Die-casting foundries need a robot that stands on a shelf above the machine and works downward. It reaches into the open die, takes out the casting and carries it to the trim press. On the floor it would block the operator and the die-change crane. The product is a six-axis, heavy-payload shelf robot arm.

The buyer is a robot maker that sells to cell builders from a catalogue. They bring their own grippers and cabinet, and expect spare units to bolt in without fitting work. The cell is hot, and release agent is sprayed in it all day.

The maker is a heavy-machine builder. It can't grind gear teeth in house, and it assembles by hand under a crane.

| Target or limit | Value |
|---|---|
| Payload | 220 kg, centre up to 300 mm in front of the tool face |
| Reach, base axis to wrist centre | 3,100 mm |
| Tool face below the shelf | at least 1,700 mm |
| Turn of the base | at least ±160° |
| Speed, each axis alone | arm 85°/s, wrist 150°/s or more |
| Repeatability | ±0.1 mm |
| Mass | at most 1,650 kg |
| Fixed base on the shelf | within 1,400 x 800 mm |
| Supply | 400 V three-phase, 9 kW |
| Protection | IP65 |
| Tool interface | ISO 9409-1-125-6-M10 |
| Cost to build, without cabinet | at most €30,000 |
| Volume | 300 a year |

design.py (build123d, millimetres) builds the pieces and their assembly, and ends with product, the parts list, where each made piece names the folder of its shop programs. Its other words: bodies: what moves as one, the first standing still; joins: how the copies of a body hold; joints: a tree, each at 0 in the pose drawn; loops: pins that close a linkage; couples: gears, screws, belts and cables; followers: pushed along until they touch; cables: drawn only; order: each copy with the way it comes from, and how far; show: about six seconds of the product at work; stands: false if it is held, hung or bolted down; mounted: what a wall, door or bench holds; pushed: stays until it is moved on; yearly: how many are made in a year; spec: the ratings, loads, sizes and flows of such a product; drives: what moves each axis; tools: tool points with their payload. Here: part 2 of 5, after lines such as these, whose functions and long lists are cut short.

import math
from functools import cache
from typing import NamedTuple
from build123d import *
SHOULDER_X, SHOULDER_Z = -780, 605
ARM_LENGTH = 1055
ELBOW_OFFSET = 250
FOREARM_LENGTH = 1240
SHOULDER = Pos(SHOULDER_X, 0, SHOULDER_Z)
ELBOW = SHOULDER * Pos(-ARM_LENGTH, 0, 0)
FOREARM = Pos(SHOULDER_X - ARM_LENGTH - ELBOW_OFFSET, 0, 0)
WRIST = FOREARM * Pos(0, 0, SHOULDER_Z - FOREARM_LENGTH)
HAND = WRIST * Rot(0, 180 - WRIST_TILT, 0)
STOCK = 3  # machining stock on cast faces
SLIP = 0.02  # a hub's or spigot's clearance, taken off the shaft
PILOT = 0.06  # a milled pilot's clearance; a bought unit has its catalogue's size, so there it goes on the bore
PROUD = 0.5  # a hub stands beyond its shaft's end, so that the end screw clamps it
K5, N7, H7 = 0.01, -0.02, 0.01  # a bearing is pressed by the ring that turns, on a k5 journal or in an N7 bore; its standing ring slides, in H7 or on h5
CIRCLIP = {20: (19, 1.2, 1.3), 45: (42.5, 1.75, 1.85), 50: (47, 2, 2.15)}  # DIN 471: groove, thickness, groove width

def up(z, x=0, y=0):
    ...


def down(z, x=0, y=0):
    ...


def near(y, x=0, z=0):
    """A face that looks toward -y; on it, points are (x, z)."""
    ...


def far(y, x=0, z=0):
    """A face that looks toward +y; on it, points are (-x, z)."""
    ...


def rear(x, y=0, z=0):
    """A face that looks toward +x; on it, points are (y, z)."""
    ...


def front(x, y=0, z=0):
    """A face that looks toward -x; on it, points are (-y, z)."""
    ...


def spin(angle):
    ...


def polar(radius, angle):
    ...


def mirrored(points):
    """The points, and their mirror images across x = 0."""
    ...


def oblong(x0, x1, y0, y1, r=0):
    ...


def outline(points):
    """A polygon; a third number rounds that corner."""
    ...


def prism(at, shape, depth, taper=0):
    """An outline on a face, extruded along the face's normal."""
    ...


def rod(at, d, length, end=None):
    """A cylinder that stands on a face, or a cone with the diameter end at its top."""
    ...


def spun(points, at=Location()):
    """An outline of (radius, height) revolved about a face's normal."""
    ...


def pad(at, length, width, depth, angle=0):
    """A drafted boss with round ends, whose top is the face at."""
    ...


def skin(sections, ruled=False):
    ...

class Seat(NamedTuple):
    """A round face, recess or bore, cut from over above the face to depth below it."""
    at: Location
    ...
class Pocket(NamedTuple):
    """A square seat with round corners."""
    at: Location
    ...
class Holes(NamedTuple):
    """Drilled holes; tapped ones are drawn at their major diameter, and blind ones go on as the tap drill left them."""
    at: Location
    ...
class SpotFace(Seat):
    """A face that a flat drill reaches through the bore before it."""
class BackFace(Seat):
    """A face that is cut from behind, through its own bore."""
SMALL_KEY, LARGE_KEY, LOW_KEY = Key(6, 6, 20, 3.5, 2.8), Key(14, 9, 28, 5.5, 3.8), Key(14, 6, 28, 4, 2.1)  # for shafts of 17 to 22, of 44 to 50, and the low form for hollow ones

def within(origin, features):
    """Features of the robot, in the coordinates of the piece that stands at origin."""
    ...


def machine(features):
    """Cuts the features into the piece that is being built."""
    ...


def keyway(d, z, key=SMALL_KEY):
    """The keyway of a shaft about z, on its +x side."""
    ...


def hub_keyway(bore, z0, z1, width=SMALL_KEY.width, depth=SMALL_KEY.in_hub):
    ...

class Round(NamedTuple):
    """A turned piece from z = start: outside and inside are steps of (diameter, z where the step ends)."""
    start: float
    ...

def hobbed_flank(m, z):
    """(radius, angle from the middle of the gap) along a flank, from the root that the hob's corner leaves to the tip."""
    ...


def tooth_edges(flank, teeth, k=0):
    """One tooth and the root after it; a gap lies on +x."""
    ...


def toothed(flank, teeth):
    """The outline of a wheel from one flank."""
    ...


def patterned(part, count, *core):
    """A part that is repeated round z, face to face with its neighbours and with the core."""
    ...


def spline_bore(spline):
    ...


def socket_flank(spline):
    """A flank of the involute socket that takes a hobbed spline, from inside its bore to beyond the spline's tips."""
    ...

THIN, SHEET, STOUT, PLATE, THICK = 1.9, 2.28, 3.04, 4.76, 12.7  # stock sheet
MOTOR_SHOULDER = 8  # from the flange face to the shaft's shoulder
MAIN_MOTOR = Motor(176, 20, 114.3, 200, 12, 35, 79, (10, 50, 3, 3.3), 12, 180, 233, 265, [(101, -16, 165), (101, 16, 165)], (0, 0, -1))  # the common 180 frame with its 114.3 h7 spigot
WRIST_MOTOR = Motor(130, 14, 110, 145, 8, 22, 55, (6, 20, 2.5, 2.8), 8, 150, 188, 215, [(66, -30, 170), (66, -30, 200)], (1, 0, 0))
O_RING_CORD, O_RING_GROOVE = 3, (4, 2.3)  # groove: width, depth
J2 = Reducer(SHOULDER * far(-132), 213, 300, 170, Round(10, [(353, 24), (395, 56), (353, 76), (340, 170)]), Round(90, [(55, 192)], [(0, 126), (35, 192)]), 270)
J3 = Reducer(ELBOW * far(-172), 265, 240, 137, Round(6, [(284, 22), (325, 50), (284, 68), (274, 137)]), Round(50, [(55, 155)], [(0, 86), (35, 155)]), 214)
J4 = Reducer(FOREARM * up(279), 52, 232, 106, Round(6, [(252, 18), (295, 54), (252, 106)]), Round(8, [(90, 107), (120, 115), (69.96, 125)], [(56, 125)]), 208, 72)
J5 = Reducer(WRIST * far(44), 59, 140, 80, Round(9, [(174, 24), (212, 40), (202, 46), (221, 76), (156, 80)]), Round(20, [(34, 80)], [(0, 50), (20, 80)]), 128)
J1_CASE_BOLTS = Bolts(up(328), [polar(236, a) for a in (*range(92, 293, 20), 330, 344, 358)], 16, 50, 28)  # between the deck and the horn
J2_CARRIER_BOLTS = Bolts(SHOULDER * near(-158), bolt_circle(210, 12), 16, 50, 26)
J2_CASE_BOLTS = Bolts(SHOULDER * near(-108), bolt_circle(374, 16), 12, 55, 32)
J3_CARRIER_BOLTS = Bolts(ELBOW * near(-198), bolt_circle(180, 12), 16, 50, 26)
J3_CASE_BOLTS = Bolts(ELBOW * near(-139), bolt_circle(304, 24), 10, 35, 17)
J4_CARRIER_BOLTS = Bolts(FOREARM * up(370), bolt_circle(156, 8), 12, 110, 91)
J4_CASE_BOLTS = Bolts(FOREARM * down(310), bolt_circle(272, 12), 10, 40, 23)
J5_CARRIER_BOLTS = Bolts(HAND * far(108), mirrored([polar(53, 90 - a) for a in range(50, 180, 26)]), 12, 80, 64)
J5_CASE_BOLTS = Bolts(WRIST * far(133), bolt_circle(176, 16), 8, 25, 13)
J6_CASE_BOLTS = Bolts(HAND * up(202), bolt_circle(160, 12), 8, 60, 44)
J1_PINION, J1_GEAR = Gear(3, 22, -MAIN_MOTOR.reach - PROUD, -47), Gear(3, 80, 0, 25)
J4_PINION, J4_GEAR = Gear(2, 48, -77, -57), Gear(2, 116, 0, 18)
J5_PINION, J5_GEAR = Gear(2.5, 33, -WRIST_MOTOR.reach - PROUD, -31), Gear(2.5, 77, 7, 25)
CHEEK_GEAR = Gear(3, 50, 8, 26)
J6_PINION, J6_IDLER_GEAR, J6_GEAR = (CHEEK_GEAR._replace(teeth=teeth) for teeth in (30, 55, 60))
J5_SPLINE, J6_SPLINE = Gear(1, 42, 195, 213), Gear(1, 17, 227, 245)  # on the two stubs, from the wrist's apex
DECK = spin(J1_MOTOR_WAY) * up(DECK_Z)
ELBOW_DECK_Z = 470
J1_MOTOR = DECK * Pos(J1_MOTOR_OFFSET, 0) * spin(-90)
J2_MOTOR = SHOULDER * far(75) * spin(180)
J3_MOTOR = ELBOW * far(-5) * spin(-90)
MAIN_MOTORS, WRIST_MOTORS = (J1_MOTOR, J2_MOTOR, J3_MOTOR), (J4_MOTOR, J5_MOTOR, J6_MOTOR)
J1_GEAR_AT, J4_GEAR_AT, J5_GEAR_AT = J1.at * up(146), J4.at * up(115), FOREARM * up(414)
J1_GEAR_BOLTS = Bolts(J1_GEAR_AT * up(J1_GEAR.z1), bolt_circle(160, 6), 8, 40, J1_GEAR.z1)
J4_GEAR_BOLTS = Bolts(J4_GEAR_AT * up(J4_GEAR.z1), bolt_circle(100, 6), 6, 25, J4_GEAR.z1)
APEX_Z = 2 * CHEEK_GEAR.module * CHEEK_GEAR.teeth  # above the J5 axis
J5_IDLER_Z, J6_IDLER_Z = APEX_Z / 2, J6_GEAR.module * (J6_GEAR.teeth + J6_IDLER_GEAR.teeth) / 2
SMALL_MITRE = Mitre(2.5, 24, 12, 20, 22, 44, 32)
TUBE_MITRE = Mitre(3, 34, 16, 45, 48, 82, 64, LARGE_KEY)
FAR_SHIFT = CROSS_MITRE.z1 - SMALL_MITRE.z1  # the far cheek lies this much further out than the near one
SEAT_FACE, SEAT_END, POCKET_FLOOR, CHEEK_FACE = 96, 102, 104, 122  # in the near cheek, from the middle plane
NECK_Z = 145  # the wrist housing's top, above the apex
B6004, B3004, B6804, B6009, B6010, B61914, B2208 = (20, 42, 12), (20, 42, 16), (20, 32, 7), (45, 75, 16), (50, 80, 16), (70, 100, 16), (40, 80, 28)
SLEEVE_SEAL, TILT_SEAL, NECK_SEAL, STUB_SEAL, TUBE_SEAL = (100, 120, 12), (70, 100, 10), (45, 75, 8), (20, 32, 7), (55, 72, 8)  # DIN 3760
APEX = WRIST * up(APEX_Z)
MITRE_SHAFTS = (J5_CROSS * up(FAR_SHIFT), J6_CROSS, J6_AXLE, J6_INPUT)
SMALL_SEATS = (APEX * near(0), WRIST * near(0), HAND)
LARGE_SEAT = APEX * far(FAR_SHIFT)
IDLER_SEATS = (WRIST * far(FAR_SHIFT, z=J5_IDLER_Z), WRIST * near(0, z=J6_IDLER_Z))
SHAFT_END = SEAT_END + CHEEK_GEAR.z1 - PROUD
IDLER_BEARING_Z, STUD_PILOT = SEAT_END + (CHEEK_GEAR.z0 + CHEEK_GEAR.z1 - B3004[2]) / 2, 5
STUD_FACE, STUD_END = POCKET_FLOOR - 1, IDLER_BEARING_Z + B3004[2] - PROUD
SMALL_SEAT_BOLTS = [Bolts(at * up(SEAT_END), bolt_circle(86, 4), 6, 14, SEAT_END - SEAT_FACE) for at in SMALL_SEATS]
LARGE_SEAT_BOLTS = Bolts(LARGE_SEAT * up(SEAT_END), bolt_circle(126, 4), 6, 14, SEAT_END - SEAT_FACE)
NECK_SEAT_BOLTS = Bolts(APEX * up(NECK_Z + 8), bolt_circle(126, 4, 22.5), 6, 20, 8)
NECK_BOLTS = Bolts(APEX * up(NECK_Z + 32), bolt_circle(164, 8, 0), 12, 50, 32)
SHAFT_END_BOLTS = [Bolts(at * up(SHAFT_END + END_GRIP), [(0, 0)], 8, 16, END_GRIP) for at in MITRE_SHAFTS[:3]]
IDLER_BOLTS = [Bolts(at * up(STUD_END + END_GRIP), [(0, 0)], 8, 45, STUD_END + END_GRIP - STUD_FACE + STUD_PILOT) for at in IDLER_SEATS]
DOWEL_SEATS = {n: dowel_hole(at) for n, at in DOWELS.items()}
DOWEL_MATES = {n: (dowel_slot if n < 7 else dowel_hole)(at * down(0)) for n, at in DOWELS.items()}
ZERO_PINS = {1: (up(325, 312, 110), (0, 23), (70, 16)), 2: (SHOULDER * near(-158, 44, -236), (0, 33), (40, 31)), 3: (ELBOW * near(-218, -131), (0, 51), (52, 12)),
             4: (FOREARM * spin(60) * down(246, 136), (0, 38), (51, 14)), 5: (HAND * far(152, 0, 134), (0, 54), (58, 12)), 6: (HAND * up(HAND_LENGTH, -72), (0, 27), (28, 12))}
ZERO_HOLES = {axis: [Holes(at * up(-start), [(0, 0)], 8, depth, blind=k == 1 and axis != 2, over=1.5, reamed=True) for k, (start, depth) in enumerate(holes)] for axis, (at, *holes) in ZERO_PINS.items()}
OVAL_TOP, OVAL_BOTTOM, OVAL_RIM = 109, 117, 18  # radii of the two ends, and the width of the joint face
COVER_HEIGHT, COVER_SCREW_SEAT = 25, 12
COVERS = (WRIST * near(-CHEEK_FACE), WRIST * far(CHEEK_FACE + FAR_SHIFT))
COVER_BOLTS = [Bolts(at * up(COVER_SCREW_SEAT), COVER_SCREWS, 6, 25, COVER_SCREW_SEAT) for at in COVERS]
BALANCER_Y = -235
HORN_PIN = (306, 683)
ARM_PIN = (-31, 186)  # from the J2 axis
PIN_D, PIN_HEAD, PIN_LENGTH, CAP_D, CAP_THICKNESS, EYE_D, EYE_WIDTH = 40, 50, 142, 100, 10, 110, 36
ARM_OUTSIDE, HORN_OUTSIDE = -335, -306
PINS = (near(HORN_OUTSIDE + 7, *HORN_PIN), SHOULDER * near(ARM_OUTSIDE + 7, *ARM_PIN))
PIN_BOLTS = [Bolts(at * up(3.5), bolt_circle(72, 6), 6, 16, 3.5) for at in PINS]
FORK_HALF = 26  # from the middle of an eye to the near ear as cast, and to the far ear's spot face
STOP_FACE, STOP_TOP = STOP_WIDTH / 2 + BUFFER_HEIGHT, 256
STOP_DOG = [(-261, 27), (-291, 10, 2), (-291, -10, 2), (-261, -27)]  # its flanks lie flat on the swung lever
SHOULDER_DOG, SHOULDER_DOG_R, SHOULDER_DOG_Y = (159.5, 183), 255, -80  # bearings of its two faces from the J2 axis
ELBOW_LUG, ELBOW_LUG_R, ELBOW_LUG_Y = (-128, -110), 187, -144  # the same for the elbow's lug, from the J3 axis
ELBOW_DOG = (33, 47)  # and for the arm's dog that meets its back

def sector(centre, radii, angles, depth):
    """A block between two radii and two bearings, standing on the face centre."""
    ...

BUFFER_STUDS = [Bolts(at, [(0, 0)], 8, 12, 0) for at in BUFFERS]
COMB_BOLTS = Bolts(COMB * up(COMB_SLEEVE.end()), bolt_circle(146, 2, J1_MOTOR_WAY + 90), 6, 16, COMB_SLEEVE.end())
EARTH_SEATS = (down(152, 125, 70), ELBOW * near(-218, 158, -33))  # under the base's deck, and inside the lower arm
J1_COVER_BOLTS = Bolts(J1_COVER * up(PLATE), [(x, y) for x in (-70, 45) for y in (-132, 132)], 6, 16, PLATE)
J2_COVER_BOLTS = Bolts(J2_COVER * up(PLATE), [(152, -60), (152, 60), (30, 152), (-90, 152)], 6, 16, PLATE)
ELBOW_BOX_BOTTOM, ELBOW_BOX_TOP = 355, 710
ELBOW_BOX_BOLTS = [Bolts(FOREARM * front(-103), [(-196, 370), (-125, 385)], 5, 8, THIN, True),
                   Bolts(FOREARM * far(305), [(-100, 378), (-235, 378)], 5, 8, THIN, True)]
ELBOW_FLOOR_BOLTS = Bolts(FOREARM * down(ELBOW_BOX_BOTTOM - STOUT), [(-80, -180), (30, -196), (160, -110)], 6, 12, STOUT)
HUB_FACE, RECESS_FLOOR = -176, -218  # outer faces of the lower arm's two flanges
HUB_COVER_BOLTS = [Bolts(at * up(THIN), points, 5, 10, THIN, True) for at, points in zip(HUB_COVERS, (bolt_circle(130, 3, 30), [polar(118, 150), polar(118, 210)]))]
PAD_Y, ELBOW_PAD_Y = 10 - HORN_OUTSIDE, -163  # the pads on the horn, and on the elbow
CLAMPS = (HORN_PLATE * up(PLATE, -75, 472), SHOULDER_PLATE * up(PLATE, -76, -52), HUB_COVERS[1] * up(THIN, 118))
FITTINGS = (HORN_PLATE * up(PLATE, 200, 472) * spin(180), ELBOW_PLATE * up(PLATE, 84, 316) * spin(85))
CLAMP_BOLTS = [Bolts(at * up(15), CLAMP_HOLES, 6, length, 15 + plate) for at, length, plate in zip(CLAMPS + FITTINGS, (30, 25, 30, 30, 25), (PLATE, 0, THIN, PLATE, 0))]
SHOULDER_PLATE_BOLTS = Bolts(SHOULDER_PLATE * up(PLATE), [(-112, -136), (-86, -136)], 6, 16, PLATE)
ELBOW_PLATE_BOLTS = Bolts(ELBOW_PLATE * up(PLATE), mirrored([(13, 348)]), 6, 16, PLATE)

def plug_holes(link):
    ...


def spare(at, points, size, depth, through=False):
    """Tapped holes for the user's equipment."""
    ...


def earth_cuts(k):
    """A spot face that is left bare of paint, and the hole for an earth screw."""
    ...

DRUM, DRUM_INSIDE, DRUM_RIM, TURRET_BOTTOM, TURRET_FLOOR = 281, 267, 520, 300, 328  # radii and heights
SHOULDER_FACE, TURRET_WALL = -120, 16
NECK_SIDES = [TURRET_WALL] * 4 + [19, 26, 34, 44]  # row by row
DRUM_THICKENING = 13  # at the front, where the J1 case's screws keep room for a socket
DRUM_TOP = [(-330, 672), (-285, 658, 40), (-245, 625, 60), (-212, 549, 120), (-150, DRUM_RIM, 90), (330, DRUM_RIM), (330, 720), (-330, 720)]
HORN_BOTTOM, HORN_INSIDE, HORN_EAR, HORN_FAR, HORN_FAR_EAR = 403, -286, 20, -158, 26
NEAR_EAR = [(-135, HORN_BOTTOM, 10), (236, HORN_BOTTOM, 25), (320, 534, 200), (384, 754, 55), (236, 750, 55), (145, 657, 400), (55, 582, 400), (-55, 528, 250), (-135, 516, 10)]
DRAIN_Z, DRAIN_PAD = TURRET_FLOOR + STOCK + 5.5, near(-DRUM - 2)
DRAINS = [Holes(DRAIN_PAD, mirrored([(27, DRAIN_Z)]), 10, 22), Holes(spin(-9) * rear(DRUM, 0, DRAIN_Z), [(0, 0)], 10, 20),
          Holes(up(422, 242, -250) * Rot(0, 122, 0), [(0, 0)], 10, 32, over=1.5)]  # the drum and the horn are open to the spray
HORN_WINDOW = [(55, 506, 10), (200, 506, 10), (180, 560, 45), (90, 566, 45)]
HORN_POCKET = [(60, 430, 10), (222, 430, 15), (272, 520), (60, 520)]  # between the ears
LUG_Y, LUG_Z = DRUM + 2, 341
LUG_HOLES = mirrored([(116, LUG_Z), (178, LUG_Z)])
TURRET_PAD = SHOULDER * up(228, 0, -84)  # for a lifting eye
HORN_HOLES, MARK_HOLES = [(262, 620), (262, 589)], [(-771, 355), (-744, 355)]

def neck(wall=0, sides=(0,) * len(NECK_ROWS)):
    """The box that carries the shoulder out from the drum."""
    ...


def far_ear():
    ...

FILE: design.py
@cache
def turret_outside():
    with BuildPart() as turret:
        add(spun([(0, TURRET_BOTTOM - STOCK), (256, TURRET_BOTTOM - STOCK), (258, TURRET_BOTTOM + 3), (DRUM, TURRET_BOTTOM + 3, 4), (DRUM, 680), (0, 680)]))
        add(neck())
        add(prism(near(400), DRUM_TOP, 800), mode=Mode.SUBTRACT)
        add(spun([(0, -STOCK), (225, -STOCK, 4), (225, 70, 15), (202, 100, 15), (202, 195 + STOCK, 4), (0, 195 + STOCK)], SHOULDER * far(SHOULDER_FACE)))
        add(prism(TURRET_PAD, oblong(-45, 45, -32, 32, 10), -14))
        add(prism(near(-88), [(-796, 420), (-790, 334, 14), (-725, 334, 14), (-719, 420)], 30))  # zero mark and lower stop of J2
        add(prism(near(-62), [(-795, 400), (-790, 334, 14), (-725, 334, 14), (-721, 400)], 30))
        add(sector(SHOULDER * near(SHOULDER_DOG_Y + 20), (220, SHOULDER_DOG_R + 20), (17, 26), 40))  # upper stop of J2
        add(prism(near(HORN_INSIDE), NEAR_EAR, HORN_EAR))
        add(far_ear())
        add(prism(near(HORN_FAR - 5), [(-130, HORN_BOTTOM + 2), (232, HORN_BOTTOM + 2, 20), (290, 498), (-130, 498)], 125))  # joins the ears to the drum
        add(rod(near(BALANCER_Y - FORK_HALF, *HORN_PIN), 80, 27, 92))
        add(rod(near(HORN_FAR + 8, *HORN_PIN), 96, 59 + STOCK, 80))
        add(pad(near(-PAD_Y, 262, 604), 58, 26, 12, 90))
        add([prism(at * up(-PLATE), oblong(-half, half, -43, 43, 8), -12) for at, half in ((CLAMPS[0], 15), (FITTINGS[0], 32))])  # under the conduit's plate
        add(pad(far(LUG_Y, -110, 485), 70, 28, 50))  # for the user's hoses
        for x0, x1 in ((-202, -92), (92, 202)):
            add(prism(near(LUG_Y, 0, LUG_Z), oblong(x0, x1, -19, 19, 8), 2 * LUG_Y))  # lugs for the transport forks
        add(prism(DRAIN_PAD, oblong(-58, 58, 310, 356, 8), -14))
        add(prism(up(278), [polar(261, 140), (-340, 0), polar(261, 217), polar(330, 217), (-440, 0), polar(330, 140)], 30) & rod(up(278), 2 * DRUM - 2, 30))
        add(spun(oblong(261, DRUM - 1, 278, 308)) & prism(up(270), [(0, 0), polar(500, 140), polar(500, 217)], 50))  # apron over the stop dog
        add(prism(up(STOP_TOP + 2), oblong(-292, -261, -36, 36, 4), 52))
        add(prism(up(229), STOP_DOG, 30))  # stop dog
        add(prism(up(303), [(240, 65), (335, 95, 14), (325, 130, 14), (225, 115)], 22))  # zero mark of J1
    return turret.solid()


@cache
def turret_room():
    """The room inside, with the cores' prints."""
    with BuildPart() as gear_case:
        add(spun([(0, 320), (218, 320), (218, 402, 12), (0, 402)]))
        add(prism(DECK * up(-24), [(-10, -78, 30), (70, -148, 15), (300, -148), (300, 148), (70, 148, 15), (-10, 78, 30), (-78, 40, 40), (-78, -40, 40)], 24 + STOCK))
    roof = prism(near(400), [(x - 22, z - 12) for x, z, *_ in DRUM_TOP[:3]] + [(-240, 600), (-190, 600), (-190, 720), (-350, 720)], 800)
    ring = spun([(0, -10), (216, -10), (216, 76, 8), (192, 92, 8), (192, 210), (0, 210)], SHOULDER * far(SHOULDER_FACE))
    drum = spun([(0, TURRET_FLOOR + STOCK), (DRUM_INSIDE, TURRET_FLOOR + STOCK, 6), (DRUM_INSIDE, 760), (0, 760)])
    with BuildPart() as room:
        add(drum & drum.moved(Pos(DRUM_THICKENING, 0, 0)))
        add(prism(DECK * up(STOCK), oblong(100, 330, -175, 175), 200))
        add(neck(TURRET_WALL, NECK_SIDES) & prism(up(TURRET_FLOOR + 12), [(-655, -200), (-200, -200), (-200, 200), (-705, 200), (-705, -26), (-655, -26)], 500) - roof - ring)
        add([gear_case.part, far_ear()], mode=Mode.SUBTRACT)
        add(spun([(0, 260), (195 - STOCK, 260), (195 - STOCK, 324), (197, 328), (197, 384, 10), (52, 384), (52, 440), (0, 440)]))
        add(rod(J1_MOTOR * up(-50), MAIN_MOTOR.spigot - 2 * STOCK, 70))
        add(rod(SHOULDER * far(40, 225), 56, 80))  # way for the J2 cables
        add(rod(FITTINGS[0] * down(20), 46, 230))  # way for the harness
        add(prism(near(HORN_FAR - HORN_FAR_EAR - 4), HORN_POCKET, 94) - rod(up(400), 2 * DRUM + 2, 200))
    shoulder = spun([(0, -40), (199 - STOCK, -40), (199 - STOCK, 44 - STOCK), (176.5 - STOCK, 44 - STOCK), (176.5 - STOCK, 165, 10), (57 - STOCK, 165), (57 - STOCK, 240), (0, 240)], SHOULDER * far(SHOULDER_FACE))
    return [*room.solids(), shoulder, prism(near(HORN_INSIDE + 1), HORN_WINDOW, 60), rod(near(HORN_FAR + 40, *HORN_PIN), PIN_D - 2 * STOCK, 220)]


@cache
def turret_casting():
    with BuildPart() as turret:
        add(turret_outside())
        for room in turret_room():
            add(room, mode=Mode.SUBTRACT)
    return turret.solid()


def pin_cuts(k):
    """The cap's seat, the pin's two bores and the far ear's face are cut in one set-up, so that the eye's place doesn't depend on the casting."""
    at, core = PINS[k], PIN_D - 8
    eye = BALANCER_Y - at.position.Y
    return [Seat(at, CAP_D + 1, inner=core, over=8), Seat(at, PIN_HEAD, eye - FORK_HALF + STOCK, inner=core, over=0.2, lead=1), Seat(at, PIN_D, PIN_LENGTH + 1, inner=core, over=0.2),
            SpotFace(at * up(-eye - FORK_HALF), PIN_HEAD - 0.5), PIN_BOLTS[k].tapped()]


BOLT_RELIEF = Holes(down(TURRET_BOTTOM), [(x, -y) for x, y in J1_CASE_BOLTS.points], 22, 7, blind=True, over=STOCK + 1)
TURRET_CUTS = [
    Seat(down(TURRET_BOTTOM), 519, inner=380), Seat(down(TURRET_BOTTOM), 390 + PILOT, 29, inner=382, over=0.2, lead=1),
    Pocket(J1_MOTOR, MAIN_MOTOR.flange + 4, 106), Seat(DECK, 130, inner=100), Seat(DECK, 120, 12, inner=100, over=0.2, lead=1), Seat(J1_MOTOR, MAIN_MOTOR.spigot + PILOT, 38, inner=106, over=0.2, lead=1),
    J1_CASE_BOLTS.sunk(STOCK + 1), J1_CASE_BOLTS.clear(), BOLT_RELIEF, MAIN_MOTOR.bolts(J1_MOTOR).tapped(), J1_COVER_BOLTS.tapped(), COMB_BOLTS.tapped(),
    Seat(SHOULDER * near(SHOULDER_FACE), 456, inner=388), Seat(SHOULDER * near(SHOULDER_FACE), 398, 44, inner=344, over=0.2),
    Seat(SHOULDER * near(-76), 353 + PILOT, 26, inner=344, over=0.2, lead=1), J2_CASE_BOLTS.tapped(),
    Pocket(J2_MOTOR, MAIN_MOTOR.flange + 4, 106), Seat(J2_MOTOR, MAIN_MOTOR.spigot + PILOT, 31, inner=106, over=0.2, lead=1), MAIN_MOTOR.bolts(J2_MOTOR).tapped(), J2_COVER_BOLTS.tapped(),
    *pin_cuts(0), CLAMP_BOLTS[0].tapped(), CLAMP_BOLTS[3].tapped(), *plug_holes("turret"),
    spare(near(-LUG_Y), LUG_HOLES, 16, 22), spare(far(LUG_Y), LUG_HOLES, 16, 22),
    spare(TURRET_PAD, [(0, 0)], 12, 16), spare(far(LUG_Y, -110, 485), mirrored([(21, 0)]), 10, 16), spare(near(-PAD_Y), HORN_HOLES, 10, 31, True), Holes(near(HORN_FAR - HORN_FAR_EAR), HORN_HOLES, 9, HORN_FAR_EAR + 1), spare(near(SHOULDER_FACE + 2), MARK_HOLES, 10, 57, True),
    *DRAINS, ZERO_HOLES[1][0], ZERO_HOLES[2][1]._replace(depth=57)]


def make_turret():
    with BuildPart() as turret:
        add(turret_casting())
        machine(TURRET_CUTS)
    return turret.part


# ================================================================ lower arm, from the J2 axis
ARM_WALL, ARM_BEVEL_Y, ARM_INNER_FACE, ELBOW_HUB_FACE = 13, -296, -126, -168
SHOULDER_HUB, ELBOW_HUB, RECESS = 218, 155, 141  # radii
# x; half heights of the outer flat, the outer edge and the inner edge; y of the inner side
ARM_ROWS = [(-1055, 62, 153, 152, -174), (-900, 59, 145, 143, -168), (-750, 56, 140, 138, -160), (-600, 57, 140, 140, -150), (-450, 62, 147, 152, -140),
            (-300, 76, 161, 180, -133), (-150, 118, 180, 206, -131), (0, 150, 196, 215, -131)]
ARM_EAR = [(-290, 120), (-215, 165, 100), (-52, 262, 55), (58, 190, 55), (-45, 131), (-168, 44), (-290, 44)]
EAR_RAMP = near(ARM_OUTSIDE, -256, 81) * spin(54) * Rot(-24, 0, 0)
ARM_MOUTH = [(300, 400), (-20, 400), (-20, 150), (-45, 131), (-168, 44, 90), (-212, -30, 90), (-196, -105, 90), (-150, -152, 80), (-118, -190), (-100, -260), (300, -260)]
ARM_SLOT = [(-135, 300), (-104, 165, 30), (-78, 105), (100, 105), (100, 300)]
ARM_BOSSES, ARM_PADS = [(-775, 107), (-775, -107), (-315, 122), (-315, -122)], (-659, -377)
ARM_MARK = [(18, -190), (26, -265, 20), (70, -265, 20), (78, -190)]


def arm_body(wall=0):
    """An eight-sided box that flares toward both hubs."""
    def section(x, flat, edge, inner, y):
        half = [(ARM_OUTSIDE + wall, flat - wall / 5), (ARM_BEVEL_Y + 0.7 * wall, edge - wall), (y - 26 - wall / 2, inner - wall), (y - wall, inner - 26 - wall / 2)]
        return rear(x) * outline(half + [(y, -z) for y, z in half[::-1]])
    return skin([section(*row) for row in ARM_ROWS])


def recess_shape():
    with BuildSketch() as shape:
        Circle(RECESS)
        with Locations((120, 0)):
            Circle(63)
        make_hull()
    return shape.face()


def plate_boss():
    """It carries the conduit's plate."""
    return prism(near(HUB_FACE + 5), oblong(-128, -70, -176, -121, 8), 116)


@cache
def arm_outside():
    elbow = Pos(-ARM_LENGTH, 0, 0)
    with BuildPart() as arm:
        add(arm_body())
        add(skin([near(y) * outline([(x + shift * (z < -170), z, *r) for x, z, *r in ARM_MOUTH]) for y, shift in ((-340, 0), (HUB_FACE + 6, 110))], True), mode=Mode.SUBTRACT)
        add(spun([(0, -STOCK), (SHOULDER_HUB, -STOCK, 4), (SHOULDER_HUB, 28, 10), (200, 50, 10), (0, 50)], near(ARM_INNER_FACE)))
        add(prism(near(-272), ARM_EAR, 62.5) & (prism(rear(-300), [(-340, 0), (-340, 80), (-400, 300), (-200, 300), (-200, 0)], 400)) - prism(EAR_RAMP, oblong(-150, 250, -20, 150), 60))
        add(prism(near(-134), ARM_EAR, 64))
        add(prism(near(-190), [(-280, 120), (-215, 159, 100), (-90, 222), (-60, 130), (-170, 52), (-280, 52)], 90))
        add(prism(near(-179), ARM_SLOT, 93), mode=Mode.SUBTRACT)
        add(rod(near(BALANCER_Y - FORK_HALF, *ARM_PIN), 80, 12, 86))
        add(rod(near(-272, *ARM_PIN), CAP_D - 4, 56 + STOCK))
        add(rod(near(-178, *ARM_PIN), 88, 31 + STOCK, 80))
        add(plate_boss())
        add(prism(near(-132), ARM_MARK, 26))  # zero mark of J2
        add(spun([(0, -STOCK), (ELBOW_HUB, -STOCK, 4), (ELBOW_HUB, 122, 5), (0, 122)], elbow * near(ELBOW_HUB_FACE)))
        add([pad(near(ARM_OUTSIDE, *p), 34, 34, 36) for p in ARM_BOSSES])
        add([pad(near(ARM_OUTSIDE - 15, x), 78, 28, 18, 90) for x in ARM_PADS])
        add(pad(up(184, -300, -215), 70, 28, 20))
        add(prism(elbow * near(ELBOW_LUG_Y + 1) * spin(-25), oblong(172, 204, 0, 34, 4), 37))  # dog for the elbow's buffer
        add(sector(elbow * near(ELBOW_LUG_Y + 1), (167, 191), ELBOW_DOG, 52))  # and the one for the other end
        add(sector(near(SHOULDER_DOG_Y + 18), (SHOULDER_DOG_R - 18, SHOULDER_DOG_R + 18), SHOULDER_DOG, 80))  # dog for the two ends of J2
        add(pad(near(-304, -110, -177), 20, 20, 26))
    return arm.solid()


@cache
def arm_room():
    elbow = Pos(-ARM_LENGTH, 0, 0)
    with BuildPart() as room:
        add(arm_body(ARM_WALL))
        add(prism(near(-100), [(100, 300), (-135, 300), (-135, 150), (-100, 94), (-45, 131), (-20, 110), (-20, -300), (100, -300)], 300), mode=Mode.SUBTRACT)
        add(rod(near(-100), 2 * 190, 76), mode=Mode.SUBTRACT)
        add(rod(elbow * near(-100), 2 * 150, -RECESS_FLOOR - 100), mode=Mode.SUBTRACT)
        add(prism(elbow * near(RECESS_FLOOR), recess_shape(), 160))
        add([plate_boss(), pad(SHOULDER.inverse() * EARTH_SEATS[1] * up(STOCK), 18, 18, 46)], mode=Mode.SUBTRACT)
    return [room.solid(), rod(near(-100, *ARM_PIN), PIN_D - 2 * STOCK, 270)]


@cache
def arm_casting():
    with BuildPart() as arm:
        add(arm_outside())
        for room in arm_room():
            add(room, mode=Mode.SUBTRACT)
    return arm.solid()


ARM_CUTS = within(SHOULDER, [
    Seat(SHOULDER * far(ARM_INNER_FACE), 2 * SHOULDER_HUB + 4), Seat(SHOULDER * far(ARM_INNER_FACE), J2.carrier + PILOT, 6, over=0.2, lead=1), DOWEL_MATES[2],
    Seat(ELBOW * far(ELBOW_HUB_FACE), 2 * ELBOW_HUB + 3), Seat(ELBOW * far(ELBOW_HUB_FACE), J3.carrier + PILOT, 4, over=0.2, lead=1), DOWEL_MATES[3],
    J2_CARRIER_BOLTS.sunk(19), J2_CARRIER_BOLTS.clear(), J3_CARRIER_BOLTS.sunk(21), J3_CARRIER_BOLTS.clear(), *(b.tapped() for b in HUB_COVER_BOLTS),
    *pin_cuts(1), SHOULDER_PLATE_BOLTS.tapped(), CLAMP_BOLTS[2].tapped(), *(BUFFER_STUDS[k].tapped() for k in (2, 3)), ZERO_HOLES[2][0], ZERO_HOLES[3][0], *earth_cuts(1),
    spare(SHOULDER * near(-304), [(-110, -177)], 8, 12),
    spare(SHOULDER * near(ARM_OUTSIDE), ARM_BOSSES, 10, 14), spare(SHOULDER * near(ARM_OUTSIDE - 15), [(x, z) for x in ARM_PADS for z in (-25, 25)], 10, 16)])


def make_lower_arm():
    with BuildPart() as arm:
        add(arm_casting())
        machine(ARM_CUTS)
    return arm.part


# ================================================================ elbow housing, about the J4 axis
ELBOW_BOTTOM, ELBOW_R, ELBOW_BOSS, ELBOW_FACE = 333, 148, 165, -122
GEAR_ROOM, J4_PILOT = (372, 445), J4.case.outside[-1][0]
WEB_EDGE = [(-160, 418), (-120, 492), (-100, 525), (-60, 585), (0, 648), (55, 690), (130, 742), (250, 768)]  # the web's top at its outer face
WEB_RISE = (0, 14, 25, 30, 28, 26, 13, 0)  # and how much higher it is at its inner face
WEB_WINDOWS = [[(-122, 456, 16), (-30, 456, 14), (12, 612, 16)], [(20, 504, 11), (94, 504, 11), (56, 592, 11)]]
WEB_HOLES = [(44, 643), (44, 605), (0, 605)]
FRONT_PADS = (-28, 72)
J3_IN_ELBOW = Pos(ELBOW_OFFSET, 0, SHOULDER_Z)
LIFTING_PAD = J3_IN_ELBOW * up(ELBOW_BOSS + 3, 0, -56)  # for a lifting eye


@cache
def elbow_outside():
    deck = ELBOW_DECK_Z + STOCK
    with BuildSketch() as plan:
        Circle(ELBOW_R)
        Polygon((0, 0), polar(ELBOW_R, -75), (125, ELBOW_FACE + 2), (ELBOW_OFFSET, ELBOW_FACE + 2), (ELBOW_OFFSET, -60), align=None)
    with BuildPart() as web:
        add(prism(up(ELBOW_BOTTOM - STOCK), plan.face(), 460))
        add(prism(up(400), [(-160, -12), (-70, -104, 20), (300, -104), (300, 200), (-160, 200)], 400) & prism(near(200), [(-160, 428), (-104, deck), (300, deck), (300, 800), (-160, 800)], 400), mode=Mode.SUBTRACT)
        add(prism(near(200), [(95, 320), (150, 365, 80), (195, 430, 60), (300, 470), (300, 320)], 400) - rod(up(300), 2 * ELBOW_R, 200), mode=Mode.SUBTRACT)

    def above(y, rise):
        with BuildSketch() as sky:
            with BuildLine():
                edge = Spline(*((x, z + rise * r) for (x, z), r in zip(WEB_EDGE, WEB_RISE)))
                Polyline(edge @ 1, (300, 768), (300, 850), (-160, 850), edge @ 0)
            make_face()
        return near(y) * sky.face()
    sky = skin([above(-160, -0.25), above(-100, 1), above(160, 1.01)], True)
    with BuildPart() as elbow:
        add(web.part)
        add(sky, mode=Mode.SUBTRACT)
        add(prism(up(ELBOW_BOX_BOTTOM), [(-101.1, 40), (-101.1, 200, 22), (30, 214), (177, 214, 45), (177, 60, 40), (100, 10)], deck - ELBOW_BOX_BOTTOM))
        add(spun([(0, -STOCK), (ELBOW_BOSS, -STOCK, 3), (ELBOW_BOSS, 117 + STOCK, 4), (0, 117 + STOCK)], J3_IN_ELBOW * far(ELBOW_FACE)))
        add(prism(near(-8), [(105, 345), (150, 368, 80), (195, 433, 60), (270, 460), (130, 520)], 104))
        add([pad(front(-ELBOW_R - 6, y, 374), 76, 30, 36, 90) for y in FRONT_PADS])
        add(pad(front(-101.1, 196, 370), 18, 18, 24))
        add(pad(spin(53) * front(-ELBOW_R - 8, 0, 400), 66, 26, 14, 90))
        add(pad(near(ELBOW_PAD_Y, 0, 348), 56, 24, 23))
        add(prism(LIFTING_PAD, oblong(-48, 48, -48, 48, 12), -16))
        add([pad(near(-153, *p), 20, 20, 24) for p in WEB_HOLES])
        add(pad(near(-153, 8, 483), 58, 18, 16, 90))
        add(sector(J3_IN_ELBOW * near(ELBOW_PAD_Y + 52), (ELBOW_LUG_R - 20, ELBOW_LUG_R + 20), ELBOW_LUG, 52))  # lug for the buffers
    return elbow.solid()


@cache
def elbow_room():
    z0, z1 = GEAR_ROOM
    with BuildPart() as room:
        add(spun([(0, 290), (J4_PILOT / 2 - STOCK, 290), (J4_PILOT / 2 - STOCK, z1, 6), (0, z1)]))
        add(prism(up(z0), [(-87, 60), (-87, 185, 45), (154, 190, 55), (154, 85, 30), (90, 40)], z1 - z0))
        add(prism(near(-28), [(60, 376), (132, 376, 15), (176, 442, 10), (132, 474, 10), (120, z1), (60, z1)], 70))
        add([rod(FOREARM.inverse() * at * up(-30), WRIST_MOTOR.spigot - 2 * STOCK, 60) for at in WRIST_MOTORS])
    reducer = spun([(0, -40), (142 - STOCK, -40), (142 - STOCK, 90, 4), (57 - STOCK, 90), (57 - STOCK, 160), (0, 160)], J3_IN_ELBOW * far(ELBOW_FACE))
    return [room.solid(), reducer, *(prism(near(-72 - 30 * k), shape, 110) for k, shape in enumerate(WEB_WINDOWS))]


@cache
def elbow_casting():
    with BuildPart() as elbow:
        add(elbow_outside())
        for room in elbow_room():
            add(room, mode=Mode.SUBTRACT)
    return elbow.solid()


ELBOW_CUTS = within(FOREARM, [
    Seat(FOREARM * down(ELBOW_BOTTOM), 2 * ELBOW_R + 40, inner=J4_PILOT - 10), Seat(FOREARM * down(ELBOW_BOTTOM), J4_PILOT + PILOT, 54, inner=J4_PILOT - 8, over=0.2, lead=1), J4_CASE_BOLTS.tapped(),
    *(Pocket(at, WRIST_MOTOR.flange + 4, 102) for at in WRIST_MOTORS),
    *(Seat(at, WRIST_MOTOR.spigot + PILOT, 26, inner=102, over=0.2, lead=1) for at in WRIST_MOTORS), *(WRIST_MOTOR.bolts(at).tapped() for at in WRIST_MOTORS),
    Seat(ELBOW * near(ELBOW_FACE), 2 * ELBOW_BOSS + 2, inner=274, over=30), Seat(ELBOW * near(ELBOW_FACE), 284 + PILOT, 22, inner=276, over=0.2, lead=1), J3_CASE_BOLTS.tapped(),
    Pocket(J3_MOTOR, MAIN_MOTOR.flange + 4, 106), Seat(J3_MOTOR, MAIN_MOTOR.spigot + PILOT, 28, inner=106, over=0.2, lead=1), MAIN_MOTOR.bolts(J3_MOTOR).tapped(),
    ELBOW_BOX_BOLTS[0].tapped(), ELBOW_FLOOR_BOLTS.tapped(), ELBOW_PLATE_BOLTS.tapped(), *(stud.tapped() for stud in BUFFER_STUDS[4:]), *plug_holes("elbow"),
    spare(FOREARM * LIFTING_PAD, [(0, 0)], 12, 18), spare(FOREARM * near(-153), WEB_HOLES, 10, 50, True), spare(FOREARM * near(-153), [(8, 502), (8, 464)], 6, 12),
    spare(FOREARM * front(-ELBOW_R - 6, 0, 374), [(-y, z) for y in FRONT_PADS for z in (-25, 25)], 8, 10), spare(FOREARM * spin(53) * front(-ELBOW_R - 8, 0, 400), [(0, -20), (0, 20)], 10, 14)])


def make_elbow_housing():
    with BuildPart() as elbow:
        add(elbow_casting())
        machine(ELBOW_CUTS)
    return elbow.part


# ================================================================ forearm tube
TUBE_TOP, TUBE_FLANGE, TUBE_FLANGE_R, TUBE_WALL = 283, 246, 148, 10
TUBE_BOTTOM = SHOULDER_Z - FOREARM_LENGTH + APEX_Z + NECK_Z
TUBE_R = (117, 104)  # under the flange, and at the wrist
TUBE_BOSSES = (58, -164)


@cache
def tube_outside():
    top, bottom = TUBE_R
    with BuildPart() as tube:
        add(spun([(0, TUBE_BOTTOM - STOCK), (bottom, TUBE_BOTTOM - STOCK), (bottom + 5, 40, 3000), (top, TUBE_FLANGE, 6), (TUBE_FLANGE_R - 0.7, TUBE_FLANGE, 4), (TUBE_FLANGE_R, TUBE_TOP + STOCK), (0, TUBE_TOP + STOCK)]))
        add([pad(front(-123, 0, z), 50, 22, 24) for z in TUBE_BOSSES])
    return tube.solid()


@cache
def tube_room():
    top, bottom = (r - TUBE_WALL for r in TUBE_R)
    floor = TUBE_BOTTOM + NECK_BOLTS.grip + STOCK
    return spun([(0, TUBE_BOTTOM - 50), (70 - STOCK, TUBE_BOTTOM - 50), (70 - STOCK, floor), (bottom + 1, floor, 3), (bottom + 5, 40, 3000), (top - 1, 240, 10), (33, 240), (33, TUBE_TOP + 50), (0, TUBE_TOP + 50)])


@cache
def tube_casting():
    with BuildPart() as tube:
        add(tube_outside())
        add(tube_room(), mode=Mode.SUBTRACT)
    return tube.solid()


DRIVER_WAYS = Holes(J4.at, NECK_BOLTS.points, 22, 45)  # for the wrist's screws; sealing caps shut them
CASE_WAYS = Holes(FOREARM * up(TUBE_TOP), J4_CASE_BOLTS.points, 17.5, TUBE_TOP - TUBE_FLANGE + 1)  # for the J4 case screws
TUBE_CUTS = within(FOREARM, [
    Seat(FOREARM * up(TUBE_TOP), 2 * TUBE_FLANGE_R + 2, inner=64), Seat(FOREARM * up(TUBE_TOP), J4.carrier + PILOT, 4, inner=64, over=0.2, lead=1),
    Seat(J4.at, B6010[1] + H7, B6010[2], inner=64, over=0.2, lead=1), Seat(J4.at * up(-B6010[2]), TUBE_SEAL[1], TUBE_SEAL[2] + 2, inner=64, over=0.2, lead=0.5),
    Seat(FOREARM * down(TUBE_BOTTOM), 2 * TUBE_R[1] + 2, inner=132), Seat(FOREARM * down(TUBE_BOTTOM), 140, NECK_BOLTS.grip + STOCK + 1, inner=132, over=0.2, lead=1), BackFace(NECK_BOLTS.at, 186, inner=140, over=6),
    J4_CARRIER_BOLTS.tapped(), NECK_BOLTS.clear(), DRIVER_WAYS, CASE_WAYS,
    *(spare(FOREARM * front(-123, 0, z), mirrored([(14, 0)]), 8, 12) for z in TUBE_BOSSES), DOWEL_MATES[4], DOWEL_MATES[7], ZERO_HOLES[4][0]])


def make_forearm_tube():
    with BuildPart() as tube:
        add(tube_casting())
        machine(TUBE_CUTS)
    return tube.part


# ================================================================ wrist housing, from the J5 axis
FORK = [(-94, -200), (-94, 160, 20), (-76, 200, 20), (55, 200, 25), (123, 118, 20), (123, -200)]  # the gap, as (y, z)

SHOULDER_ROWS = [(440, 101, -101, 101, 2), (425, 104.5, -106, 107, 2), (408, 108, -112, 122, 2.2), (388, 112, -116, 141, 2.6), (362, 117, -118, 152, 3.6), (330, 120, -117, 155, 5)]  # z, half width, y from, y to, fullness
WRIST_ROOM = (-78, 116, 214)  # y from, y to, floor


def oval(inset=0):
    """The outline of the cheeks and their covers."""
    lean = math.degrees(math.asin((OVAL_BOTTOM - OVAL_TOP) / APEX_Z))
    (x0, z0), (x1, z1) = polar(OVAL_BOTTOM - inset, lean), polar(OVAL_TOP - inset, lean)
    with BuildSketch() as shape:
        with BuildLine():
            Line((x0, z0), (x1, APEX_Z + z1))
            ThreePointArc((x1, APEX_Z + z1), (0, APEX_Z + OVAL_TOP - inset), (-x1, APEX_Z + z1))
            Line((-x1, APEX_Z + z1), (-x0, z0))
            ThreePointArc((-x0, z0), (0, inset - OVAL_BOTTOM), (x0, z0))
        make_face()
    return shape.face()


def flat_sides():
    """The oval's two straight sides, run on upward."""
    lean = math.asin((OVAL_BOTTOM - OVAL_TOP) / APEX_Z)
    return [(side * (OVAL_BOTTOM / math.cos(lean) - z * math.tan(lean)), z) for side, z in ((1, APEX_Z), (1, 500), (-1, 500), (-1, APEX_Z))]


def full_round(z, half, y0, y1, fullness):
    """A section between an ellipse (fullness 2) and a rectangle."""
    def point(angle):
        c, s = polar(1, angle)
        size = (abs(c) ** fullness + abs(s) ** fullness) ** (-1 / fullness)
        return Vector(half * size * c, (y0 + y1) / 2 + (y1 - y0) / 2 * size * s, z)
    return Face(Wire([Edge.make_spline([point(90 + 10 * k) for k in range(36)], periodic=True, parameters=list(range(37)))]))


@cache
def wrist_outside():
    with BuildPart() as wrist:
        add(prism(far(-CHEEK_FACE - STOCK), oval(), 2 * (CHEEK_FACE + STOCK) + FAR_SHIFT))
        add(skin([full_round(*row) for row in SHOULDER_ROWS]) & prism(far(-200), flat_sides(), 400))
        add(rod(up(APEX_Z + 40), 2 * TUBE_R[1], NECK_Z + STOCK - 40))
        add(prism(rear(-150), FORK, 300), mode=Mode.SUBTRACT)
        add(rod(near(124), 222, 4 + STOCK))
        add(rod(far(-96), 120, 16, 116))
        add(rod(far(-96, z=J6_IDLER_Z), 44, 21, 40))
        add(prism(Rot(0, 45, 0) * front(-152), oblong(-132, -97, -13, 13, 4), -24))  # block beside the reducer
        add(prism(near(152), [(-16, -108), (-8, -128, 8), (66, -130), (72, -110), (50, -95)], 28))
        add(rod(WRIST.inverse() * ZERO_PINS[5][0] * down(0), 26, 54, 22))  # zero mark of J5
    return wrist.solid()


@cache
def wrist_room():
    y0, y1, floor = WRIST_ROOM
    with BuildPart() as room:
        add(prism(far(y0), oval(16) & outline(oblong(-200, 200, floor, 500)), y1 - y0))
        add(prism(near(-POCKET_FLOOR), oval(OVAL_RIM), 60))
        add(prism(far(POCKET_FLOOR + FAR_SHIFT), oval(OVAL_RIM), 60))
        add(rod(up(APEX_Z), 110 - 2 * STOCK, NECK_Z + 50))
        add(rod(far(0, z=APEX_Z), 110 - 2 * STOCK, 150))
        add(rod(near(0, z=APEX_Z), 70 - 2 * STOCK, 150))
        add(rod(near(-70), 70 - 2 * STOCK, 50))
        add(rod(far(110), 156 - 2 * STOCK, 50))
    return room.solid()


@cache
def wrist_casting():
    with BuildPart() as wrist:
        add(wrist_outside())
        add(wrist_room(), mode=Mode.SUBTRACT)
    return wrist.solid()


class Rim(NamedTuple):
    """The joint face round an oval."""
    at: Location

    def cutters(self):
        return [prism(self.at, oval(-2), STOCK + 1)]


def seat_cuts(at, d, flange, depth):
    face = at * up(SEAT_FACE)
    return [Seat(face, flange + 2, inner=d - 10, over=POCKET_FLOOR - SEAT_FACE + 1), Seat(face, d, depth, inner=d - 10, over=0.2, lead=1)]


GREASE_WAYS = [Holes(WRIST * face, mirrored([(62, 234), (82, APEX_Z)]), 9, 28) for face in (near(-POCKET_FLOOR), far(POCKET_FLOOR + FAR_SHIFT))]  # between the three gear cases
WRIST_CUTS = within(WRIST, [
    Seat(APEX * up(NECK_Z), 2 * TUBE_R[1] + 2, inner=102), Seat(APEX * up(NECK_Z), 110, 80, inner=102, over=0.2, lead=1), NECK_BOLTS.tapped(), NECK_SEAT_BOLTS.tapped(), DOWEL_SEATS[7],
    *(Rim(at) for at in COVERS), *(b.tapped() for b in COVER_BOLTS),
    *seat_cuts(SMALL_SEATS[0], 72, 100, 19), *seat_cuts(SMALL_SEATS[1], 72, 100, 17), *seat_cuts(LARGE_SEAT, 110, 140, 19),
    SMALL_SEAT_BOLTS[0].tapped(19), SMALL_SEAT_BOLTS[1].tapped(), LARGE_SEAT_BOLTS.tapped(19),
    *(Seat(at * up(STUD_FACE), 32, over=2) for at in IDLER_SEATS), *(Seat(at * up(STUD_FACE), 16, STUD_PILOT, over=0.2, lead=0.5) for at in IDLER_SEATS), *(b.tapped() for b in IDLER_BOLTS),
    Seat(WRIST * far(POCKET_FLOOR + FAR_SHIFT), 156 + PILOT, 26, inner=148, over=1), BackFace(WRIST * near(120), 226, inner=156), J5_CASE_BOLTS.sunk(10), J5_CASE_BOLTS.clear(), *plug_holes("forearm"), *GREASE_WAYS, ZERO_HOLES[5][0]])


def make_wrist_housing():
    with BuildPart() as wrist:
        add(wrist_casting())
        machine(WRIST_CUTS)
    return wrist.part


def cover_room():
    return skin([up(z) * oval(inset) for z, inset in ((-14, OVAL_RIM - 1), (8, OVAL_RIM + 1), (19.5, OVAL_RIM + 11))], True)


def cover_outside():
    with BuildPart() as cover:
        add(prism(up(-2), oval(), COVER_HEIGHT + 2, taper=1))
        fillet(cover.edges().group_by(Axis.Z)[-1], 16)
    return cover.solid()


COVER_CUTS = [Rim(Rot(0, 180, 0)), *within(COVERS[0], [COVER_BOLTS[0].sunk(COVER_HEIGHT - COVER_SCREW_SEAT + 1), COVER_BOLTS[0].clear()])]


def make_oval_cover():
    with BuildPart() as cover:
        add(cover_outside())
        add(cover_room(), mode=Mode.SUBTRACT)
        machine(COVER_CUTS)
    return cover.part


# ================================================================ tilting body, z along the J6 axis
BODY_SIDES, NOSE_R, NOSE_END, BODY_WINDOW = (-70, 44), 94, 158, 60
BODY_SHAPE = [(-62, -168, 45), (74, -168, 45), (98, -70, 150), (90, 70), (-90, 70), (-92, -60, 150)]  # as (x, z)
BODY_ROOM = [(-50, -152, 35), (60, -152, 35), (80, -70, 100), (64, 74, 20), (-64, 74, 20), (-76, -60, 100)]


@cache
def body_outside():
    y0, y1 = BODY_SIDES
    with BuildPart() as block:
        add(prism(near(y1), BODY_SHAPE, y1 - y0))
        fillet([e for e in block.edges() if abs(e.center().Y - y0) < 0.01 and e.center().Z < 69], 18)
        fillet([e for e in block.edges() if abs(e.center().Y - y1) < 0.01 and e.center().Z < 69], 8)
    with BuildPart() as body:
        add(spun([(0, 20), (78, 20), (NOSE_R, 85, 120), (NOSE_R, NOSE_END + STOCK), (0, NOSE_END + STOCK)]))
        add([rod(far(48 + STOCK - 1), 180, 60), rod(far(65), 232, 40)], mode=Mode.SUBTRACT)  # room for the J5 reducer
        add(rod(near(-88), 250, 20), mode=Mode.SUBTRACT)  # and for the near cheek
        add(rod(near(-72), 134, 30), mode=Mode.SUBTRACT)
        add(block.part)
        add(rod(far(20), 172, 28 + STOCK))
        add(rod(near(-50), 122, 24 + STOCK, 118))
    return body.solid()


@cache
def body_room():
    with BuildPart() as room:
        add(prism(near(18), BODY_ROOM, 62) - rod(near(-44), 126, 30))
        add(prism(near(18), [(-50, -152, 35), (60, -152, 35), (76, -75), (-72, -75)], 72))
        add(rod(near(36), 70, 80))
        add(rod(near(70), BODY_WINDOW, 40))
        add(rod(near(-40), 100 - 2 * STOCK, 80))
        add(spun([(0, 20), (37, 20), (37, 74), (36 - STOCK, 74), (36 - STOCK, SEAT_FACE + STOCK), (51 - STOCK, SEAT_FACE + STOCK), (51 - STOCK, 112), (70 - STOCK, 124), (70 - STOCK, 210), (0, 210)]))
    return room.solid()


@cache
def body_casting():
    with BuildPart() as body:
        add(body_outside())
        add(body_room(), mode=Mode.SUBTRACT)
    return body.solid()


BODY_CUTS = within(HAND, [
    Seat(HAND * up(NOSE_END), 2 * NOSE_R + 2, inner=130), Seat(HAND * up(NOSE_END), 140 + PILOT, 8, inner=130, over=0.2, lead=1),
    Seat(HAND * up(SEAT_FACE), 102, inner=60, over=30), Seat(HAND * up(SEAT_FACE), 72, 23, inner=60, over=0.2, lead=1), SMALL_SEAT_BOLTS[2].tapped(), J6_CASE_BOLTS.tapped(),
    Seat(HAND * far(48), 177), Seat(HAND * far(48), J5.carrier + PILOT, 4, over=0.2, lead=1), J5_CARRIER_BOLTS.tapped(), DOWEL_MATES[5],
    Seat(HAND * near(-74), 126, inner=90), Seat(HAND * near(-74), B61914[1] + N7, 26, inner=90, over=0.2, lead=1), *plug_holes("hand"), ZERO_HOLES[5][1]])


def make_tilting_body():
    with BuildPart() as body:
        add(body_casting())
        machine(BODY_CUTS)
    return body.part


# ================================================================ turned pieces
SHAFT = 20
J1_PINION_BLANK = Round(J1_PINION.z0, [(J1_PINION.tip(), J1_PINION.z1), (50, -MOTOR_SHOULDER)], [(MAIN_MOTOR.shaft, -MOTOR_SHOULDER)])
J1_GEAR_BLANK = Round(0, [(J1_GEAR.tip(), J1_GEAR.z1)], [(130, J1_GEAR.z1)])
J4_PINION_BLANK = Round(J4_PINION.z0, [(J4_PINION.tip(), J4_PINION.z1), (40, -MOTOR_SHOULDER)], [(30, -WRIST_MOTOR.reach - PROUD), (WRIST_MOTOR.shaft, -MOTOR_SHOULDER)])
J4_GEAR_BLANK = Round(0, [(J4_GEAR.tip(), J4_GEAR.z1)], [(70, J4_GEAR.z1)])
J5_PINION_BLANK = Round(J5_PINION.z0, [(J5_PINION.tip(), J5_PINION.z1), (40, -MOTOR_SHOULDER)], [(WRIST_MOTOR.shaft, -MOTOR_SHOULDER)])
J5_GEAR_HUB = 32
J5_GEAR_BLANK = Round(0, [(72, J5_GEAR.z0), (J5_GEAR.tip(), J5_GEAR.z1), (72, J5_GEAR_HUB)], [(50, J5_GEAR_HUB)])
CHEEK_GEAR_BLANK, J6_PINION_BLANK, J6_GEAR_BLANK = (Round(0, [(33, gear.z0), (gear.tip(), gear.z1)], [(SHAFT, gear.z1)]) for gear in (CHEEK_GEAR, J6_PINION, J6_GEAR))
BORE_CIRCLIP = (44.5, 1.75, 1.85)  # DIN 472 for 42: groove, thickness, groove width
IDLER_SHOULDER = IDLER_BEARING_Z - SEAT_END  # a double-row bearing stands in the middle of the teeth
IDLER_GEAR_BLANK, J6_IDLER_GEAR_BLANK = (Round(gear.z0 - 3, [(56, gear.z0), (gear.tip(), gear.z1), (56, gear.z1 + 4)], [(37, IDLER_SHOULDER), (B3004[1] + N7, gear.z1 + 4)],
                                               bore_grooves=[(BORE_CIRCLIP[0], IDLER_SHOULDER + B3004[2], BORE_CIRCLIP[2])]) for gear in (CHEEK_GEAR, J6_IDLER_GEAR))
J1_GEAR_CUTS, J4_GEAR_CUTS = within(J1_GEAR_AT, [J1_GEAR_BOLTS.clear()]), within(J4_GEAR_AT, [J4_GEAR_BOLTS.clear()])
MAIN_KEYWAY, SMALL_KEYWAY, LOW_KEYWAY = (MAIN_MOTOR.key[0], MAIN_MOTOR.key[3]), *((key.width, key.in_hub) for key in (SMALL_KEY, LOW_KEY))


def gear_wheel(blank, teeth, key=None, cuts=()):
    """One tooth is cut from the blank's rim, and patterned round its core."""
    flank = hobbed_flank(teeth.module, teeth.teeth)
    edges, rim = tooth_edges(flank, teeth.teeth), flank[0][0] - teeth.module / 4
    start, end = edges[0] @ 0, edges[-1] @ 1
    foot = Edge.make_three_point_arc(*(p.normalized() * rim for p in (start, start + end, end)))
    with BuildPart() as tooth:
        add(blank.body())
        add(prism(up(teeth.z0), Face(Wire([*edges, Edge.make_line(end, foot @ 1), foot, Edge.make_line(foot @ 0, start)])), teeth.z1 - teeth.z0), mode=Mode.INTERSECT)
    with BuildPart() as wheel:
        add(blank.body())
        add(spun(oblong(rim, teeth.tip(), teeth.z0, teeth.z1)), mode=Mode.SUBTRACT)
        if key:
            add(hub_keyway(blank.inside[-1][0], blank.start - 1, blank.end() + 1, *key), mode=Mode.SUBTRACT)
        machine(cuts)
        add(patterned(tooth.solid(), teeth.teeth, wheel.solid()), mode=Mode.REPLACE)
    return wheel.part


def make_j1_pinion():
    return gear_wheel(J1_PINION_BLANK, J1_PINION, MAIN_KEYWAY)


def make_j1_gear():
    return gear_wheel(J1_GEAR_BLANK, J1_GEAR, cuts=J1_GEAR_CUTS)


def make_j4_pinion():
    return gear_wheel(J4_PINION_BLANK, J4_PINION, SMALL_KEYWAY)


def make_j4_gear():
    return gear_wheel(J4_GEAR_BLANK, J4_GEAR, cuts=J4_GEAR_CUTS)


def make_j5_pinion():
    return gear_wheel(J5_PINION_BLANK, J5_PINION, SMALL_KEYWAY)


def make_j5_gear():
    return gear_wheel(J5_GEAR_BLANK, J5_GEAR, LOW_KEYWAY)


def make_cheek_gear():
    return gear_wheel(CHEEK_GEAR_BLANK, CHEEK_GEAR, SMALL_KEYWAY)


def make_idler_gear():
    return gear_wheel(IDLER_GEAR_BLANK, CHEEK_GEAR)


def make_j6_pinion():
    return gear_wheel(J6_PINION_BLANK, J6_PINION, SMALL_KEYWAY)


def make_j6_idler_gear():
    return gear_wheel(J6_IDLER_GEAR_BLANK, J6_IDLER_GEAR)


def make_j6_gear():
    return gear_wheel(J6_GEAR_BLANK, J6_GEAR, SMALL_KEYWAY)


def turned(blank, cuts=(), removed=()):
    with BuildPart() as piece:
        add(blank.body())
        for body in removed:
            add(body, mode=Mode.SUBTRACT)
        machine(cuts)
    return piece.part


def circlip_groove(shaft, z):
    return CIRCLIP[shaft][0], z, CIRCLIP[shaft][2]


def o_ring_groove(bore, middle):
    """In a spigot that goes into this bore."""
    width, depth = O_RING_GROOVE
    return bore - 2 * depth, middle - width / 2, width


def spline_socket(spline, z0, z1):
    return prism(up(z0), toothed(socket_flank(spline), spline.teeth), z1 - z0)


MITRE_KEY, GEAR_KEY = (SMALL_MITRE.z0 + SMALL_MITRE.z1) / 2, SEAT_END + CHEEK_GEAR.z1 / 2
SHAFT_HEAD = (26, SMALL_MITRE.z0)
MITRE_SHAFT = Round(SMALL_MITRE.z0 - 4, [SHAFT_HEAD, (SHAFT + K5, SEAT_END), (SHAFT - SLIP, SHAFT_END)])
MITRE_SHAFT_CUTS = [keyway(SHAFT, MITRE_KEY), keyway(SHAFT, GEAR_KEY), *within(MITRE_SHAFTS[0], [SHAFT_END_BOLTS[0].tapped()])]
SEAT_BORES = [(B6004[1] + H7, SMALL_MITRE.z1 + B6004[2]), (37, SEAT_END - B6004[2]), (B6004[1] + H7, SEAT_END)]
BEARING_SPACER = Round(SEAT_BORES[0][1], [(26, SEAT_BORES[1][1])], [(SHAFT + 0.2, SEAT_BORES[1][1])])
SEAT_RING, NECK_RING, STUB_RING = (67, 87), (105, 134), (40, 178)  # the O-rings' bores, and their places from the apex
SMALL_SEAT = Round(SMALL_MITRE.z1, [(B61914[0] - H7, 76), (72 - SLIP, SEAT_FACE), (100, SEAT_END)], SEAT_BORES, [o_ring_groove(72, SEAT_RING[1])])
SMALL_SEAT_CUTS = within(SMALL_SEATS[0], [SMALL_SEAT_BOLTS[0].clear()])
LARGE_SEAT_BLANK = Round(SMALL_MITRE.z1, [(110 - PILOT, SEAT_FACE), (140, SEAT_END)], SEAT_BORES)
LARGE_SEAT_CUTS = within(LARGE_SEAT, [LARGE_SEAT_BOLTS.clear()])
NECK_SEAT_END = NECK_Z + 8
NECK_SEAL_Z, STUB_SEAL_Z = NECK_SEAT_END + 4, J5_SPLINE.z1 - STUB_SEAL[2]
NECK_SEAT = Round(TUBE_MITRE.z1, [(110 - PILOT, NECK_Z), (140 - PILOT, NECK_SEAT_END), (90, NECK_SEAL_Z + NECK_SEAL[2])],
                  [(B6009[1] + H7, TUBE_MITRE.z1 + B6009[2]), (68, NECK_SEAT_END - B6009[2]), (B6009[1] + H7, NECK_SEAL_Z + NECK_SEAL[2])], [o_ring_groove(110, NECK_RING[1])])
NECK_SEAT_CUTS = within(APEX, [NECK_SEAT_BOLTS.clear()])
# Both stubs end in a spline with a neck for the hob behind it. J6's nose finds its long shaft before the teeth meet, J5's pilot just after.
RUN_OUT, STUB_BEARING_END = 11, STUB_SEAL_Z - 3
J5_STUB_TUBE, J5_STUB_KEY = 25.4, (TUBE_MITRE.z0 + TUBE_MITRE.z1) / 2  # bore of the stock tube
J5_STUB = Round(SMALL_MITRE.z1, [(54, TUBE_MITRE.z0), (B6009[0] + K5, NECK_SEAL_Z + NECK_SEAL[2] + 2), (45 - SLIP, J5_SPLINE.z0 - RUN_OUT - 1), (J5_SPLINE.tip(), J5_SPLINE.z1)],
                [(B6804[1] + H7, SMALL_MITRE.z1 + B6804[2]), (J5_STUB_TUBE, STUB_BEARING_END - B6804[2]), (B6804[1] + H7, J5_SPLINE.z1)],
                [circlip_groove(45, NECK_SEAT_END), o_ring_groove(45, STUB_RING[1]), (39, J5_SPLINE.z0 - RUN_OUT, RUN_OUT)])
J5_STUB_CUTS = [keyway(45, J5_STUB_KEY, LARGE_KEY)]
J6_STUB = Round(SMALL_MITRE.z0 - 4, [SHAFT_HEAD, (SHAFT + K5, J6_SPLINE.z0 - RUN_OUT - 1), (J6_SPLINE.tip(), J6_SPLINE.z1), (14, J6_SPLINE.z1 + 8)], [],
                [circlip_groove(SHAFT, STUB_BEARING_END), (14, J6_SPLINE.z0 - RUN_OUT, RUN_OUT)])
J6_STUB_CUTS = [keyway(SHAFT, MITRE_KEY)]
APEX_HEIGHT, J5_GEAR_Z, TUBE_BEARING_Z = APEX.position.Z, J5_GEAR_AT.position.Z, J4.at.position.Z - B6010[2]
TUBE_SEAL_Z = TUBE_BEARING_Z - 2 - TUBE_SEAL[2]
J5_SHAFT_TUBE, J6_SHAFT_TUBE = (57.15, 34.925), (31.75, 15.875)  # stock tube, outside and inside
RELIEF = 4  # the groove that the slotting tool runs out into
J5_SOCKET, J6_SOCKET = (APEX_HEIGHT + J5_SPLINE.z0 - 3, APEX_HEIGHT + J5_SPLINE.z1 + 1), (APEX_HEIGHT + J6_SPLINE.z0 - RUN_OUT, APEX_HEIGHT + J6_SPLINE.z1 + 1)  # where the teeth are
J5_SHAFT = Round(APEX_HEIGHT + 168, [(J5_SHAFT_TUBE[0], TUBE_SEAL_Z - 4), (TUBE_SEAL[0] - SLIP, TUBE_BEARING_Z), (B6010[0] + K5, TUBE_BEARING_Z + 18), (50 - SLIP, J5_GEAR_Z + J5_GEAR_HUB + 6)],
                 [(45, J5_SOCKET[0]), (spline_bore(J5_SPLINE), J5_SOCKET[1] + RELIEF), (J5_SHAFT_TUBE[1], J5_GEAR_Z + J5_GEAR_HUB + 6)],
                 [circlip_groove(50, z) for z in (J5_GEAR_Z - CIRCLIP[50][2], J5_GEAR_Z + J5_GEAR_HUB)], [(45.5, J5_SOCKET[1], RELIEF)])
